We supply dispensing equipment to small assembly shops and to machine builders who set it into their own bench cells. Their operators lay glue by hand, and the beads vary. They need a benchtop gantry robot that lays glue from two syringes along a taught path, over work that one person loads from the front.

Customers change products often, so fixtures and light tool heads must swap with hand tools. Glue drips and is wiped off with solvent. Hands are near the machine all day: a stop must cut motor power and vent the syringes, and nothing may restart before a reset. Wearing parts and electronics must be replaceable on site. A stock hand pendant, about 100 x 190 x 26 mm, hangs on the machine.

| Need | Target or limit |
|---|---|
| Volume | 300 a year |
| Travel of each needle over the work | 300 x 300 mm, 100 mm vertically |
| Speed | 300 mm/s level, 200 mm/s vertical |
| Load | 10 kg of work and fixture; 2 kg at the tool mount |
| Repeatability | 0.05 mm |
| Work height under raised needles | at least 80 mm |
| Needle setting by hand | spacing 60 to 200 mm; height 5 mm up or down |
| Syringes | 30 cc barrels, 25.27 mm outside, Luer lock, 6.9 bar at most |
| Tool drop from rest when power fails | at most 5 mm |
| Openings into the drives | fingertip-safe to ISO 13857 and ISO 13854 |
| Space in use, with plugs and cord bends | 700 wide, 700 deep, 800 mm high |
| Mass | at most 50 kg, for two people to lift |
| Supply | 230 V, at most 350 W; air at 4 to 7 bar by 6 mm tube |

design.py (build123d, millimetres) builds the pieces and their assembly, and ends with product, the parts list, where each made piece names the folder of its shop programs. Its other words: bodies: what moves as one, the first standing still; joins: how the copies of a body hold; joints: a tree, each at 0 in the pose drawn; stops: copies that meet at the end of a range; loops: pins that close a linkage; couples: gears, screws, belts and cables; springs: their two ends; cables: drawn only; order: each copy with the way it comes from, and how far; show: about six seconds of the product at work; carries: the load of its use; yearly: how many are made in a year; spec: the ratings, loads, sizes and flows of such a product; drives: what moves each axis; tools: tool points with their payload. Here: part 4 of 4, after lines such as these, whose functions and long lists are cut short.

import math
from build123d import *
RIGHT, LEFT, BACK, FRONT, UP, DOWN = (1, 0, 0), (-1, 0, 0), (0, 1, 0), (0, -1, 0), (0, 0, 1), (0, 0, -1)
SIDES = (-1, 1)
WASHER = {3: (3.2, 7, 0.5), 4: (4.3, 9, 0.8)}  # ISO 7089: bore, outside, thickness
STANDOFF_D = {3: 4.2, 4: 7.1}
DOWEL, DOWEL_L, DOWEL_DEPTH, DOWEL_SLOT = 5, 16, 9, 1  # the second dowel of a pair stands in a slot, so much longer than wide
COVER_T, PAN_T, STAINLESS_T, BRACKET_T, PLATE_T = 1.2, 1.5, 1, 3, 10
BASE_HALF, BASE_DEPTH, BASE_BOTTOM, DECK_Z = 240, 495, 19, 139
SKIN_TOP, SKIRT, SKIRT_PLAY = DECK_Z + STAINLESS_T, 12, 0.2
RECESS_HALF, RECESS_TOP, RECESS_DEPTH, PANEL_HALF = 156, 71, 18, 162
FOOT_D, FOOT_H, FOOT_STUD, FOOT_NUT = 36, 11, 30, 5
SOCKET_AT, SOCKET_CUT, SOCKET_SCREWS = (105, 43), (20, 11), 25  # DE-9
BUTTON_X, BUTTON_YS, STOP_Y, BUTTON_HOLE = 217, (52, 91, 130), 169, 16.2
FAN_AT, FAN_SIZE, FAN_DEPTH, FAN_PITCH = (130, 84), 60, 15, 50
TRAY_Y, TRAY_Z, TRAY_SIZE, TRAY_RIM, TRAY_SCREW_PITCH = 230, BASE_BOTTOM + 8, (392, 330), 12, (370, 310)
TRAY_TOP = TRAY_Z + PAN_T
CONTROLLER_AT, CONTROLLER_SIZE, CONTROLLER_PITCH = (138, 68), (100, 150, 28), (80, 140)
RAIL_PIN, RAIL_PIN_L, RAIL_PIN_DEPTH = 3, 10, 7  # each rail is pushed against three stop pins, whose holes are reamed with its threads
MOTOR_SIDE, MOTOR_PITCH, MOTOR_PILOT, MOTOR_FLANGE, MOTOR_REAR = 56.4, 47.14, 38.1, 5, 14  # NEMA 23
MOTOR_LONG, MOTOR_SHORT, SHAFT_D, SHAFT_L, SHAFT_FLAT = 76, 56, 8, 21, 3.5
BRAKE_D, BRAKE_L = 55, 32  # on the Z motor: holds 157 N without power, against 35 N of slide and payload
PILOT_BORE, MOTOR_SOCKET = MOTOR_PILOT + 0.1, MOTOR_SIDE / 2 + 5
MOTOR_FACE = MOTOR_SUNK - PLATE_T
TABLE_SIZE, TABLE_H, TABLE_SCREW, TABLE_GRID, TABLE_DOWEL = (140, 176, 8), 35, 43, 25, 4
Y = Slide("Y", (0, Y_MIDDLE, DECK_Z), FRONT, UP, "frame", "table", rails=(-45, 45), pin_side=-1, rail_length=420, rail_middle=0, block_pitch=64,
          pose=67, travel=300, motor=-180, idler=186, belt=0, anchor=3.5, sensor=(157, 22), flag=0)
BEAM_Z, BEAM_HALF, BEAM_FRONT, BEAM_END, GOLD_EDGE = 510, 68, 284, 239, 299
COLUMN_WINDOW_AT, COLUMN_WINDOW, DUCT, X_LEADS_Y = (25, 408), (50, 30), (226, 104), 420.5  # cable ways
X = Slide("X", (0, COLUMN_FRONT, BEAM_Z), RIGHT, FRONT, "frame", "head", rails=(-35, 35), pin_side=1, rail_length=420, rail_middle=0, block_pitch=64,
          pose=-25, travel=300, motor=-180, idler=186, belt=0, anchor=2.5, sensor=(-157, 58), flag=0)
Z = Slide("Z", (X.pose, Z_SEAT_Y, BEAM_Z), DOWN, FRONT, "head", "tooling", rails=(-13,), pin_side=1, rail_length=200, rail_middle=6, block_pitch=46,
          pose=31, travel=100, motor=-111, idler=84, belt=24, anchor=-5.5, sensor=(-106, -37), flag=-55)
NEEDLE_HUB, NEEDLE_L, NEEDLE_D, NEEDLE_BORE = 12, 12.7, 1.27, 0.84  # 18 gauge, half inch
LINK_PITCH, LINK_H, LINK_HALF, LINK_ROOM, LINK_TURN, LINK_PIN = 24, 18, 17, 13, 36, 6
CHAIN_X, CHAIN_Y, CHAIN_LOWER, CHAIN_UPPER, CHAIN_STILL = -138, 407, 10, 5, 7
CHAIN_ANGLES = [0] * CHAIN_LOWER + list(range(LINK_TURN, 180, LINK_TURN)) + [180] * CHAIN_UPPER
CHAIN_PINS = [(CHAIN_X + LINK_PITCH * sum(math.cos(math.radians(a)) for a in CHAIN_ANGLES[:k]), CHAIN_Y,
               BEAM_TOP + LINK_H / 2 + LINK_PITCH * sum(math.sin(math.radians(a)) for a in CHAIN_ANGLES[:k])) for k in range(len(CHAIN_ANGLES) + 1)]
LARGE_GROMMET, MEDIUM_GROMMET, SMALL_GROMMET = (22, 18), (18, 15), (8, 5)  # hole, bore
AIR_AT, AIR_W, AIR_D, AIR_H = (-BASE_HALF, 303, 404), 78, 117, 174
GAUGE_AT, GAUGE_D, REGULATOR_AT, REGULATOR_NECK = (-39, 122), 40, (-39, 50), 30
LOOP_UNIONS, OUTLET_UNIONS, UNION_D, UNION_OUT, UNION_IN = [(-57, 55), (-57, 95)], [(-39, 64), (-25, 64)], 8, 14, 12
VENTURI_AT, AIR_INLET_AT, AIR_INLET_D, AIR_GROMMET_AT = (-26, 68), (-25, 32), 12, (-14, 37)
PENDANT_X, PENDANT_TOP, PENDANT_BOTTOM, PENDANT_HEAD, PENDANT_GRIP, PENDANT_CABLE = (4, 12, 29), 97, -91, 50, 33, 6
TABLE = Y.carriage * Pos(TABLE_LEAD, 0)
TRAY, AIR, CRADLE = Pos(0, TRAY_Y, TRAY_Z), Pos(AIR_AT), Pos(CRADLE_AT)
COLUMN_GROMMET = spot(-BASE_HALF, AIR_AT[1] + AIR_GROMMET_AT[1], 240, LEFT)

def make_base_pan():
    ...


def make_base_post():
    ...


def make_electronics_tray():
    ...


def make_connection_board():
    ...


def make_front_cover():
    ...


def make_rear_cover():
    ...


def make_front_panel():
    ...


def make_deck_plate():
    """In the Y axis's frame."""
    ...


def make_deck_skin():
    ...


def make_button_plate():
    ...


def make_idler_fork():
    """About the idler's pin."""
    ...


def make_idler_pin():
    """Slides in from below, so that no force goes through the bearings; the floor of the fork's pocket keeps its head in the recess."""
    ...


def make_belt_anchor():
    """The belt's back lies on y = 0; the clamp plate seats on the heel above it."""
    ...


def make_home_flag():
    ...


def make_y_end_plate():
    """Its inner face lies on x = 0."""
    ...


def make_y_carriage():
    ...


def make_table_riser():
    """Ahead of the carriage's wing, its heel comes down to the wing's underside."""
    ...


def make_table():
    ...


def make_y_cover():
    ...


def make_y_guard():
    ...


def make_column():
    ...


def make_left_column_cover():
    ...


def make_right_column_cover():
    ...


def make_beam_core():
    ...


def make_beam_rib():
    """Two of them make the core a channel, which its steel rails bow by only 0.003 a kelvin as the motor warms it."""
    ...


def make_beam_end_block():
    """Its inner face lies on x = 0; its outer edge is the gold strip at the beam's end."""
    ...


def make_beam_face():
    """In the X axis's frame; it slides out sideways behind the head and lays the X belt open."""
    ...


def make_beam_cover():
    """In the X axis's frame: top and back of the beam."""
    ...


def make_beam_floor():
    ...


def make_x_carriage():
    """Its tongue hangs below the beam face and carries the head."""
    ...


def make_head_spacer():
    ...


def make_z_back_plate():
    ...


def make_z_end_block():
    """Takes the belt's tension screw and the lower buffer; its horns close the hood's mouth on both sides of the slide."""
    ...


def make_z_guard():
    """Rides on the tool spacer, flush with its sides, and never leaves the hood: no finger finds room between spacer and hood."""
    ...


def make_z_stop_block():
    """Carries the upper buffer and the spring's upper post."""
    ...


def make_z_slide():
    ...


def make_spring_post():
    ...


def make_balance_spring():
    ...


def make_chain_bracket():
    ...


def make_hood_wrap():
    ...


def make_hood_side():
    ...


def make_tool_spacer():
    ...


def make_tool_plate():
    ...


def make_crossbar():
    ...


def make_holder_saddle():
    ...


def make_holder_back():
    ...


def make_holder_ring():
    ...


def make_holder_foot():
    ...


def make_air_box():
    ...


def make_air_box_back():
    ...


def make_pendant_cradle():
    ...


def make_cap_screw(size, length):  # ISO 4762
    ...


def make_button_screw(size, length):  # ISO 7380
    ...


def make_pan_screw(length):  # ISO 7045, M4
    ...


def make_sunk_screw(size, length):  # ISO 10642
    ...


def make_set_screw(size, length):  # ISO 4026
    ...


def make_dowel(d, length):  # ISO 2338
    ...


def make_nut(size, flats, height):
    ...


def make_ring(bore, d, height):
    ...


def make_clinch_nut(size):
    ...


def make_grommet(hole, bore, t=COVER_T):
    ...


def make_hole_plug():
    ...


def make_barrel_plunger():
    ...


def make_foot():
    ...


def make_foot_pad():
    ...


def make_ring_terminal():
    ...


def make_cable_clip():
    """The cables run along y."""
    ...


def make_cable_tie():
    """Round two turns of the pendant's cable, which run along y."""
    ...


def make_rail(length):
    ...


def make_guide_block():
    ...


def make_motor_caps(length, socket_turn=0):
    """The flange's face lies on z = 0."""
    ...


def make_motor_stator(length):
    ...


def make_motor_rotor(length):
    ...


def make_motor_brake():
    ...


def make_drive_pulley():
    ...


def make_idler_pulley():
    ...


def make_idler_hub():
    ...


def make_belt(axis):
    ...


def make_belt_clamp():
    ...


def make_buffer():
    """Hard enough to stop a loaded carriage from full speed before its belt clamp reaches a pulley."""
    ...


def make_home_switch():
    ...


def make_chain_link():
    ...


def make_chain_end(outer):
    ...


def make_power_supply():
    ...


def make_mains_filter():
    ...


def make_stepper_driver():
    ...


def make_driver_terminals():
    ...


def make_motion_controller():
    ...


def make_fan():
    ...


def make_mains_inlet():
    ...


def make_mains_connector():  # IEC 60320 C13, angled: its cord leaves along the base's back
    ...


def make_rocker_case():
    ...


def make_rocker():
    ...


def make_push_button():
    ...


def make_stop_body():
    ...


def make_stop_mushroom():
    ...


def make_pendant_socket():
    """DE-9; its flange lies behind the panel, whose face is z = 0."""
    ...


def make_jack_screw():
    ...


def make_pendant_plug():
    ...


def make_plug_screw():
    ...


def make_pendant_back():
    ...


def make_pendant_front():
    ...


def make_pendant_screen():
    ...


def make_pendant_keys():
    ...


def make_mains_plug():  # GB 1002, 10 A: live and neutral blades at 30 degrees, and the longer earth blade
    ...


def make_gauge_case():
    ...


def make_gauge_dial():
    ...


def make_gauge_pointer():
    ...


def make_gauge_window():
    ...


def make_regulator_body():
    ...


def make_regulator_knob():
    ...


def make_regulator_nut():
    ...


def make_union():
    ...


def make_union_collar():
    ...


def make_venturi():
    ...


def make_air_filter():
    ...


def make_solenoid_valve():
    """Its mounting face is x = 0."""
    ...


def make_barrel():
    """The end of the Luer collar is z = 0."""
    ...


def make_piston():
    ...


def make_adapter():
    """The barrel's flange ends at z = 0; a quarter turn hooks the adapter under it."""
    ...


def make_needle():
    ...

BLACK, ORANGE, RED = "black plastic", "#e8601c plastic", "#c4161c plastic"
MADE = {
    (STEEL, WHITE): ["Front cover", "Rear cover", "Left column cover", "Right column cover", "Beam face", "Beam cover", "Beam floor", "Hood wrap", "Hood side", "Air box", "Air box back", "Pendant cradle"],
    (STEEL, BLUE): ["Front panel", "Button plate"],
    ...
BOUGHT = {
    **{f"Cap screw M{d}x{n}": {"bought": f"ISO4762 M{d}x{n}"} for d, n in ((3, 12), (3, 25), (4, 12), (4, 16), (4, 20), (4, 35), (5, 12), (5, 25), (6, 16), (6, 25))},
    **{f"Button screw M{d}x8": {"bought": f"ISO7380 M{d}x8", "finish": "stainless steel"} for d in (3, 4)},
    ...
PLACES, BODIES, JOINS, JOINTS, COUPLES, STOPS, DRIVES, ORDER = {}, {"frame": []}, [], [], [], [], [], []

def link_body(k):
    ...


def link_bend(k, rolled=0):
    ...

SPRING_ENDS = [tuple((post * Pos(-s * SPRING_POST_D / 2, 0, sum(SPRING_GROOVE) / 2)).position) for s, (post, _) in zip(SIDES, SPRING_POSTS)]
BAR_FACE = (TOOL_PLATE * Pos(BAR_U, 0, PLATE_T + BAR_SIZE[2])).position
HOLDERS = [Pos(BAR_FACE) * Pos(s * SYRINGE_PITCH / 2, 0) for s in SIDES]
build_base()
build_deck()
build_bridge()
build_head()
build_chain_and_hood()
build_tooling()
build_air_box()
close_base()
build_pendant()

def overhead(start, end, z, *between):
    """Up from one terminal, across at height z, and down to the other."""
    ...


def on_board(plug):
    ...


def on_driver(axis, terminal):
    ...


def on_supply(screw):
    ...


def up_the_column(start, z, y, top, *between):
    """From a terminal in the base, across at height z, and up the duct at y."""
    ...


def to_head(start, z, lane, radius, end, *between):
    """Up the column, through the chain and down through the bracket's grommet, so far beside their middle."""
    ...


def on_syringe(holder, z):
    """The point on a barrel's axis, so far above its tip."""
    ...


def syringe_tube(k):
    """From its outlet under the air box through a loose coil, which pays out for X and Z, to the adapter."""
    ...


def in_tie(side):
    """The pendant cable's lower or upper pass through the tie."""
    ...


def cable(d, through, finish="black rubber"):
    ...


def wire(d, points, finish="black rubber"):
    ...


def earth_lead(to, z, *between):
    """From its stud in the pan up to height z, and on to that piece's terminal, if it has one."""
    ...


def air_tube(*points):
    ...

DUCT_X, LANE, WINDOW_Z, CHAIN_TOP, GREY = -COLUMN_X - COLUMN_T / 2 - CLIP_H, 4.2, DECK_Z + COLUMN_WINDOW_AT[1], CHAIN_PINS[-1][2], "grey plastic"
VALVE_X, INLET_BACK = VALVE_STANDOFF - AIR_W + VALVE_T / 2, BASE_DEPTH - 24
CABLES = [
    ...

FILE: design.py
    earth_lead("supply", 68, (*on_supply(-2)[:2], 68), on_supply(-2)),
    earth_lead("deck", 80), earth_lead("rear cover", 60), earth_lead("front cover", 50, (-222, 126, 50)), earth_lead("front panel", 90, (-64, 48, 90)),
    earth_lead("beam", 72, *[(x, X_LEADS_Y - LANE, z) for x, z in ((DUCT_X, 72), (DUCT_X, WINDOW_Z - 4), (-135, WINDOW_Z - 4))], (-84, 350, 500)),
    # 24 V to the board, switched 24 V and step signals to the drivers, data cable, pendant link
    wire(6, overhead(on_supply(3), on_board("supply"), 108), "red plastic"),
    *[wire(4, overhead(on_board(f"{a} power"), on_driver(a, "power"), 72), "red plastic") for a in "XYZ"],
    *[wire(3, overhead(on_board(f"{a} step"), on_driver(a, "step"), 79), GREY) for a in "XYZ"],
    wire(7, overhead(on_board("data"), (CONTROLLER_AT[0] + 8, TRAY_Y + CONTROLLER_AT[1] - 50, TRAY_TOP + 34), 92), GREY),
    wire(4, [(SOCKET_AT[0], RECESS_DEPTH + 12, SOCKET_AT[1]), (SOCKET_AT[0], 60, SOCKET_AT[1]), (SOCKET_AT[0], 60, 87),
             (CONTROLLER_AT[0] - 32, TRAY_Y + CONTROLLER_AT[1] - 50, 87), (CONTROLLER_AT[0] - 32, TRAY_Y + CONTROLLER_AT[1] - 50, TRAY_TOP + 34)], GREY),
    # buttons, emergency stop, fan
    *[wire(2.5, overhead(on_board("buttons"), (BUTTON_X, y, SKIN_TOP + COVER_T - 28), 70 + 4 * k), GREY) for k, y in enumerate(BUTTON_YS)],
    wire(4, overhead(on_board("stop"), (BUTTON_X, STOP_Y, SKIN_TOP + COVER_T - 32), 62), "yellow plastic"),
    wire(2.5, [on_board("fan"), (*on_board("fan")[:2], FAN_AT[1]), (on_board("fan")[0], 400, FAN_AT[1]), (FAN_AT[0] + 29, 440, FAN_AT[1]), (FAN_AT[0] + 29, BASE_DEPTH - COVER_T - FAN_DEPTH, FAN_AT[1])]),
    # Y motor and home switch
    wire(5, [on_driver("Y", "motor"), (*on_driver("Y", "motor")[:2], 80), (0, 360, 80), (0, 387, 63), (0, 397, 63)]),
    wire(3, overhead(on_board("Y home"), tuple((Y.frame * Pos(*Y.sensor)).position), 100), GREY),
    # X motor and home switch, up the left column
    wire(5, up_the_column(on_driver("X", "motor"), 116, X_LEADS_Y, WINDOW_Z, (-60, 390)) + [(-110, X_LEADS_Y, WINDOW_Z), (-110, 392, BEAM_Z), (-147, 392, BEAM_Z)]),
    wire(3, up_the_column(on_board("X home"), 98, X_LEADS_Y + LANE, WINDOW_Z + 5)
         + [(X.sensor[0], X_LEADS_Y + LANE, WINDOW_Z + 5), (X.sensor[0], 398, BEAM_Z + X.sensor[1]), tuple((X.frame * Pos(*X.sensor)).position)], GREY),

    # Z motor, brake and home switch, up the column and through the chain
    cable(5, to_head(on_driver("Z", "motor"), 108, 0, 17.5, Z.frame * Pos(Z.motor[0], Z.motor[1] - MOTOR_SOCKET, MOTOR_FACE + MOTOR_REAR / 2 - MOTOR_SHORT))),
    cable(3, to_head(on_board("brake"), 103, -LANE, 10.5, Z.frame * Pos(*Z.motor, MOTOR_FACE - MOTOR_SHORT - BRAKE_L / 2) * Rot(0, 0, -120) * Pos(BRAKE_D / 2, 0))),
    cable(3, to_head(on_board("Z home"), 112, LANE, 10.5, Z.frame * Pos(*Z.sensor), (-40, 385)), GREY),
    # valve lead: out of the column and into the air box from below
    wire(3, up_the_column(on_board("valve"), 104, COLUMN_GROMMET.position.Y, COLUMN_GROMMET.position.Z)
         + [tuple((AIR * Pos(p)).position) for p in ((*AIR_GROMMET_AT, COLUMN_GROMMET.position.Z - AIR_AT[2]), (*AIR_GROMMET_AT, 15), (AIR_GROMMET_AT[0], 93, 15), (VALVE_X, 93, 15), (VALVE_X, 93, 44))]),
    cable(PENDANT_CABLE, [["frame", (SOCKET_AT[0], RECESS_DEPTH - 44, SOCKET_AT[1]), FRONT], ["frame", (119, -44, 66), (0.4, 0, 1)], ["frame", (155, -8, 141), (0.4, 0.8, 0.45)], in_tie(-1),
              ["frame", (228, 150, 150), (0.3, 1, 0)], ["frame", (236, 185, 149), BACK], ["frame", (190, 226, 146), LEFT], ["frame", (108, 160, 144), FRONT], ["frame", (148, 68, 150), (1, -0.3, 0.1)], in_tie(1),
              ["frame", (226, 135, 158), (0.5, 1, 0)], ["frame", (238, 175, 157), BACK], ["frame", (203, 208, 154), LEFT], ["frame", (170, 175, 147), FRONT], ["frame", (203, 143, 145), RIGHT],
              ["frame", (243, 185, 145), BACK], ["frame", (247, 245, 172), (0.1, 1, 0.8)], ["frame", (251, 305, 240), (0, 0.5, 1)],
              ["frame", tuple((CRADLE * Pos(PENDANT_X[1], 0, PENDANT_BOTTOM - 36)).position), UP]], ORANGE),
    # air: filter to regulator and venturi; regulator to gauge and, over the top of the box, to the valve; valve to venturi and outlets
    air_tube((-25, 88, 49), (-25, 88, 96), (-13, 37, 96), (-13, 37, 78)),
    air_tube((-25, 102, 49), (-26, 102, 146), (-26, 80, 146)),
    air_tube((-39, 37, 78), (-39, 37, 110)),
    air_tube((-65, 37, 78), (-65, 37, 100), (*LOOP_UNIONS[0], 145), (*LOOP_UNIONS[0], AIR_H - UNION_IN)),
    air_tube(*overhead((*LOOP_UNIONS[0], AIR_H + UNION_OUT), (*LOOP_UNIONS[1], AIR_H + UNION_OUT), AIR_H + 30)),
    air_tube((*LOOP_UNIONS[1], AIR_H - UNION_IN), (VALVE_X, 95, 111)),
    air_tube((VALVE_X, 75, 111), (VALVE_X, 68, 146), (-38, 68, 146)),
    *[air_tube((VALVE_X + 5 * s, 74, 67), (VALVE_X + 5 * s, 74, 54 + 3 * s), (*outlet, 26 + 3 * s), (*outlet, UNION_IN)) for s, outlet in zip(SIDES, OUTLET_UNIONS)],
    *[cable(4, syringe_tube(k), "clear") for k in range(2)],
]


def head_at(links):
    free = (CHAIN_LOWER + 2, CHAIN_LOWER + 3, len(CHAIN_ANGLES) - 1)
    return {"X": 2 * LINK_PITCH * links, **{link_body(k): link_bend(k, links) - link_bend(k) for k in range(CHAIN_STILL, len(CHAIN_ANGLES)) if k not in free}}


def copies(piece, shape):
    return [place * shape for place in PLACES[piece]]


if __name__ == "__main__":
    assembly = Compound(children=[
        *copies("Front cover", make_front_cover()),  # Front cover
        *copies("Rear cover", make_rear_cover()),  # Rear cover
        *copies("Left column cover", make_left_column_cover()),  # Left column cover
        *copies("Right column cover", make_right_column_cover()),  # Right column cover
        *copies("Beam face", make_beam_face()),  # Beam face
        *copies("Beam cover", make_beam_cover()),  # Beam cover
        *copies("Beam floor", make_beam_floor()),  # Beam floor
        *copies("Hood wrap", make_hood_wrap()),  # Hood wrap
        *copies("Hood side", make_hood_side()),  # Hood side
        *copies("Air box", make_air_box()),  # Air box
        *copies("Air box back", make_air_box_back()),  # Air box back
        *copies("Pendant cradle", make_pendant_cradle()),  # Pendant cradle
        *copies("Front panel", make_front_panel()),  # Front panel
        *copies("Button plate", make_button_plate()),  # Button plate
        *copies("Z guard", make_z_guard()),  # Z guard
        *copies("Base pan", make_base_pan()),  # Base pan
        *copies("Electronics tray", make_electronics_tray()),  # Electronics tray
        *copies("Chain bracket", make_chain_bracket()),  # Chain bracket
        *copies("Deck skin", make_deck_skin()),  # Deck skin
        *copies("Y cover", make_y_cover()),  # Y cover
        *copies("Y guard", make_y_guard()),  # Y guard
        *copies("Home flag", make_home_flag()),  # Home flag
        *copies("Column", make_column()),  # Column
        *copies("Beam end block", make_beam_end_block()),  # Beam end block
        *copies("Y carriage", make_y_carriage()),  # Y carriage
        *copies("Table riser", make_table_riser()),  # Table riser
        *copies("Table", make_table()),  # Table
        *copies("X carriage", make_x_carriage()),  # X carriage
        *copies("Head spacer", make_head_spacer()),  # Head spacer
        *copies("Z back plate", make_z_back_plate()),  # Z back plate
        *copies("Z end block", make_z_end_block()),  # Z end block
        *copies("Z slide", make_z_slide()),  # Z slide
        *copies("Tool spacer", make_tool_spacer()),  # Tool spacer
        *copies("Tool plate", make_tool_plate()),  # Tool plate
        *copies("Crossbar", make_crossbar()),  # Crossbar
        *copies("Holder saddle", make_holder_saddle()),  # Holder saddle
        *copies("Holder back", make_holder_back()),  # Holder back
        *copies("Holder ring", make_holder_ring()),  # Holder ring
        *copies("Holder foot", make_holder_foot()),  # Holder foot
        *copies("Base post", make_base_post()),  # Base post
        *copies("Deck plate", make_deck_plate()),  # Deck plate
        *copies("Beam core", make_beam_core()),  # Beam core
        *copies("Beam rib", make_beam_rib()),  # Beam rib
        *copies("Y end plate", make_y_end_plate()),  # Y end plate
        *copies("Idler fork", make_idler_fork()),  # Idler fork
        *copies("Belt anchor", make_belt_anchor()),  # Belt anchor
        *copies("Z stop block", make_z_stop_block()),  # Z stop block
        *copies("Spring post", make_spring_post()),  # Spring post
        *copies("Idler pin", make_idler_pin()),  # Idler pin
        *copies("Balance spring", make_balance_spring()),  # Balance spring
        *copies("Connection board", make_connection_board()),  # Connection board
        *copies("Cap screw M3x12", make_cap_screw(3, 12)),  # Cap screw M3x12
        *copies("Cap screw M3x25", make_cap_screw(3, 25)),  # Cap screw M3x25
        *copies("Cap screw M4x12", make_cap_screw(4, 12)),  # Cap screw M4x12
        *copies("Cap screw M4x16", make_cap_screw(4, 16)),  # Cap screw M4x16
        *copies("Cap screw M4x20", make_cap_screw(4, 20)),  # Cap screw M4x20
        *copies("Cap screw M4x35", make_cap_screw(4, 35)),  # Cap screw M4x35
        *copies("Cap screw M5x12", make_cap_screw(5, 12)),  # Cap screw M5x12
        *copies("Cap screw M5x25", make_cap_screw(5, 25)),  # Cap screw M5x25
        *copies("Cap screw M6x16", make_cap_screw(6, 16)),  # Cap screw M6x16
        *copies("Cap screw M6x25", make_cap_screw(6, 25)),  # Cap screw M6x25
        *copies("Button screw M3x8", make_button_screw(3, 8)),  # Button screw M3x8
        *copies("Button screw M4x8", make_button_screw(4, 8)),  # Button screw M4x8
        *copies("Pan screw M4x5", make_pan_screw(5)),  # Pan screw M4x5
        *copies("Countersunk screw M4x12", make_sunk_screw(4, 12)),  # Countersunk screw M4x12
        *copies("Countersunk screw M4x14", make_sunk_screw(4, 14)),  # Countersunk screw M4x14
        *copies("Countersunk screw M4x20", make_sunk_screw(4, 20)),  # Countersunk screw M4x20
        *copies("Dowel 3x10", make_dowel(RAIL_PIN, RAIL_PIN_L)),  # Dowel 3x10
        *copies("Dowel 4x20", make_dowel(TABLE_DOWEL, 20)),  # Dowel 4x20
        *copies("Dowel 5x16", make_dowel(DOWEL, DOWEL_L)),  # Dowel 5x16
        *copies("Dowel 6x28", make_dowel(6, 28)),  # Dowel 6x28
        *copies("Clinch nut M3", make_clinch_nut(3)),  # Clinch nut M3
        *copies("Clinch nut M4", make_clinch_nut(4)),  # Clinch nut M4
        *copies("Barrel screw", make_cap_screw(4, 8)),  # Barrel screw
        *copies("Pulley set screw", make_set_screw(3, 4)),  # Pulley set screw
        *copies("Saddle set screw", make_set_screw(4, 10)),  # Saddle set screw
        *copies("Barrel plunger", make_barrel_plunger()),  # Barrel plunger
        *copies("Hole plug", make_hole_plug()),  # Hole plug
        *copies("Standoff M4x8", make_ring(4, STANDOFF_D[4], 8)),  # Standoff M4x8
        *copies("Standoff M3x10", make_ring(3, STANDOFF_D[3], 10)),  # Standoff M3x10
        *copies("Earth stud", make_dowel(4, 12)),  # Earth stud
        *copies("Earth nut", make_nut(4, 7, 3.2)),  # Earth nut
        *copies("Washer M3", make_ring(*WASHER[3])),  # Washer M3
        *copies("Washer M4", make_ring(*WASHER[4])),  # Washer M4
        *copies("Foot lock nut", make_nut(10, 16, FOOT_NUT)),  # Foot lock nut
        *copies("Earth terminal", make_ring_terminal()),  # Earth terminal
        *copies("Cable clip", make_cable_clip()),  # Cable clip
        *copies("Cable tie", make_cable_tie()),  # Cable tie
        *copies("Levelling foot", make_foot()),  # Levelling foot
        *copies("Foot pad", make_foot_pad()),  # Foot pad
        *copies("Large grommet", make_grommet(*LARGE_GROMMET)),  # Large grommet
        *copies("Medium grommet", make_grommet(*MEDIUM_GROMMET, BRACKET_T)),  # Medium grommet
        *copies("Small grommet", make_grommet(*SMALL_GROMMET)),  # Small grommet
        *copies("Rail", make_rail(X.rail_length)),  # Rail
        *copies("Guide block", make_guide_block()),  # Guide block
        *copies("Z rail", make_rail(Z.rail_length)),  # Z rail
        *copies("Z guide block", make_guide_block()),  # Z guide block
        *copies("Motor caps", make_motor_caps(MOTOR_LONG)),  # Motor caps
        *copies("Motor stator", make_motor_stator(MOTOR_LONG)),  # Motor stator
        *copies("Motor rotor", make_motor_rotor(MOTOR_LONG)),  # Motor rotor
        *copies("Z motor caps", make_motor_caps(MOTOR_SHORT, -90)),  # Z motor caps
        *copies("Z motor stator", make_motor_stator(MOTOR_SHORT)),  # Z motor stator
        *copies("Z motor rotor", make_motor_rotor(MOTOR_SHORT)),  # Z motor rotor
        *copies("Z motor brake", make_motor_brake()),  # Z motor brake
        *copies("Drive pulley", make_drive_pulley()),  # Drive pulley
        *copies("Idler pulley", make_idler_pulley()),  # Idler pulley
        *copies("Idler hub", make_idler_hub()),  # Idler hub
        *copies("X belt", make_belt(X)),  # X belt
        *copies("Y belt", make_belt(Y)),  # Y belt
        *copies("Z belt", make_belt(Z)),  # Z belt
        *copies("Belt clamp", make_belt_clamp()),  # Belt clamp
        *copies("Buffer", make_buffer()),  # Buffer
        *copies("Home switch", make_home_switch()),  # Home switch
        *copies("Chain link", make_chain_link()),  # Chain link
        *copies("Chain fixed end", make_chain_end(outer=True)),  # Chain fixed end
        *copies("Chain moving end", make_chain_end(outer=False)),  # Chain moving end
        *copies("Power supply", make_power_supply()),  # Power supply
        *copies("Mains filter", make_mains_filter()),  # Mains filter
        *copies("Stepper driver", make_stepper_driver()),  # Stepper driver
        *copies("Driver terminals", make_driver_terminals()),  # Driver terminals
        *copies("Motion controller", make_motion_controller()),  # Motion controller
        *copies("Fan", make_fan()),  # Fan
        *copies("Mains inlet", make_mains_inlet()),  # Mains inlet
        *copies("Mains plug", make_mains_plug()),  # Mains plug
        *copies("Mains connector", make_mains_connector()),  # Mains connector
        *copies("Rocker switch", make_rocker_case()),  # Rocker switch
        *copies("Rocker", make_rocker()),  # Rocker
        *copies("Push button", make_push_button()),  # Push button
        *copies("Emergency stop", make_stop_body()),  # Emergency stop
        *copies("Emergency stop mushroom", make_stop_mushroom()),  # Emergency stop mushroom
        *copies("Button nut", make_nut(16, 19, 3)),  # Button nut
        *copies("Pendant socket", make_pendant_socket()),  # Pendant socket
        *copies("Jack screw", make_jack_screw()),  # Jack screw
        *copies("Pendant plug", make_pendant_plug()),  # Pendant plug
        *copies("Plug screw", make_plug_screw()),  # Plug screw
        *copies("Pendant back", make_pendant_back()),  # Pendant back
        *copies("Pendant front", make_pendant_front()),  # Pendant front
        *copies("Pendant screen", make_pendant_screen()),  # Pendant screen
        *copies("Pendant keys", make_pendant_keys()),  # Pendant keys
        *copies("Gauge", make_gauge_case()),  # Gauge
        *copies("Gauge dial", make_gauge_dial()),  # Gauge dial
        *copies("Gauge pointer", make_gauge_pointer()),  # Gauge pointer
        *copies("Gauge window", make_gauge_window()),  # Gauge window
        *copies("Gauge nut", make_ring(GAUGE_D, GAUGE_D + 7, 5)),  # Gauge nut
        *copies("Regulator", make_regulator_body()),  # Regulator
        *copies("Regulator knob", make_regulator_knob()),  # Regulator knob
        *copies("Regulator nut", make_regulator_nut()),  # Regulator nut
        *copies("Union", make_union()),  # Union
        *copies("Union collar", make_union_collar()),  # Union collar
        *copies("Union nut", make_nut(UNION_D, 10, 3)),  # Union nut
        *copies("Venturi", make_venturi()),  # Venturi
        *copies("Air filter", make_air_filter()),  # Air filter
        *copies("Air filter nut", make_nut(AIR_INLET_D, 15, 3)),  # Air filter nut
        *copies("Solenoid valve", make_solenoid_valve()),  # Solenoid valve
        *copies("Syringe barrel", make_barrel()),  # Syringe barrel
        *copies("Syringe piston", make_piston()),  # Syringe piston
        *copies("Syringe adapter", make_adapter()),  # Syringe adapter
        *copies("Needle", make_needle()),  # Needle
    ])

product = {
    "name": "Benchtop three-axis glue dispensing gantry robot",
    "yearly": 300,
    "pieces": {**{name: {"folder": name.lower().replace(" ", "_"), "material": material, "finish": finish} for (material, finish), names in MADE.items() for name in names}, **BOUGHT},
    "bodies": BODIES,
    "joins": JOINS,
    "joints": JOINTS,
    "stops": STOPS,
    "couples": COUPLES,
    "loops": [{"between": [link_body(len(CHAIN_ANGLES) - 1), "head"], "at": CHAIN_PINS[-1], "axis": BACK}],
    "springs": [{"copy": "Balance spring-1", "from": ["head", SPRING_ENDS[0]], "to": ["tooling", SPRING_ENDS[1]]}],
    "drives": DRIVES,
    "tools": [{"on": "Crossbar-1", "at": tuple(BAR_FACE), "payload_kg": 2},
              {"on": "Table-1", "at": tuple((TABLE * Pos(0, 0, TABLE_H + TABLE_SIZE[2])).position), "payload_kg": 10}],
    "carries": [{"on": ["Table-1"], "newtons": 100}],
    # 230 V, 4 A slow fuse: inlet > rocker > filter > power supply. Earth: inlet to the pan, and from there to supply, deck, beam, panel and both base covers.
    # 24 V, 14.6 A: power supply > connection board (7.5 A fuse) > 1 A fuse > controller and pendant (data cable), home switches, fan, stop button.
    # 24 V behind an undervoltage cut-out (21.5 V) and the stop button's first contact, 0.2 A: the coils of two stop relays, which the reset button pulls in, and through one of them the Z brake.
    # 24 V behind both relays and a soft start, 6.2 A at most: three drivers (2.8 A a phase, under 2 A each from the rail) and the valve (0.5 A fuse).
    # X, Y and Z motor: a DM542 driver each, by its motor cable; step and direction come from the controller through the board. No encoders.
    # X, Y and Z home switch, start, pause and reset: controller inputs, through the board. Valve and Z brake: a 2 A output of the controller each, by their own leads.
    # Emergency stop: it cuts the drives, lets the Z brake close and lets the valve vent the syringes; its second contact tells the controller. Nothing restarts before reset.
    # Loss of mains: the cut-out acts like the stop button, so the Z brake is switched off while the drivers still hold.
    "cables": CABLES,
    # The leads are pulled in before the covers that hide them. Screws of the drives, guides, beam, table and head go in with medium thread lock.
    "order": ORDER,
    "show": [{"move": {"Z": -70, "Y": -200}, "seconds": 1.2}, {"move": {"Y": -72}, "seconds": 0.8}, {"move": {"Z": 22}, "seconds": 0.8},
             {"move": {"Y": 48}, "seconds": 0.7}, {"move": head_at(1), "seconds": 0.5}, {"move": {"Y": -72}, "seconds": 0.7}, {"move": head_at(0), "seconds": 0.5},
             {"move": {"Z": -60}, "seconds": 0.6}, *[{"move": head_at(k), "seconds": 0.2, "steady": True} for k in (-1, 0, 1, 2, 1, 0)],
             {"move": {"Y": 0, "Z": 0}, "seconds": 0.6}],
    "spec": {"size": [590, None, 689], "grams": 40000, "volts": 230, "watts": 350,
             "flows": [{"of": "glue", "bar": 6, "in": on_syringe(holder, 40), "out": on_syringe(holder, 5 - NEEDLE_HUB - NEEDLE_L), "bore": 0.8} for holder in HOLDERS]},
}
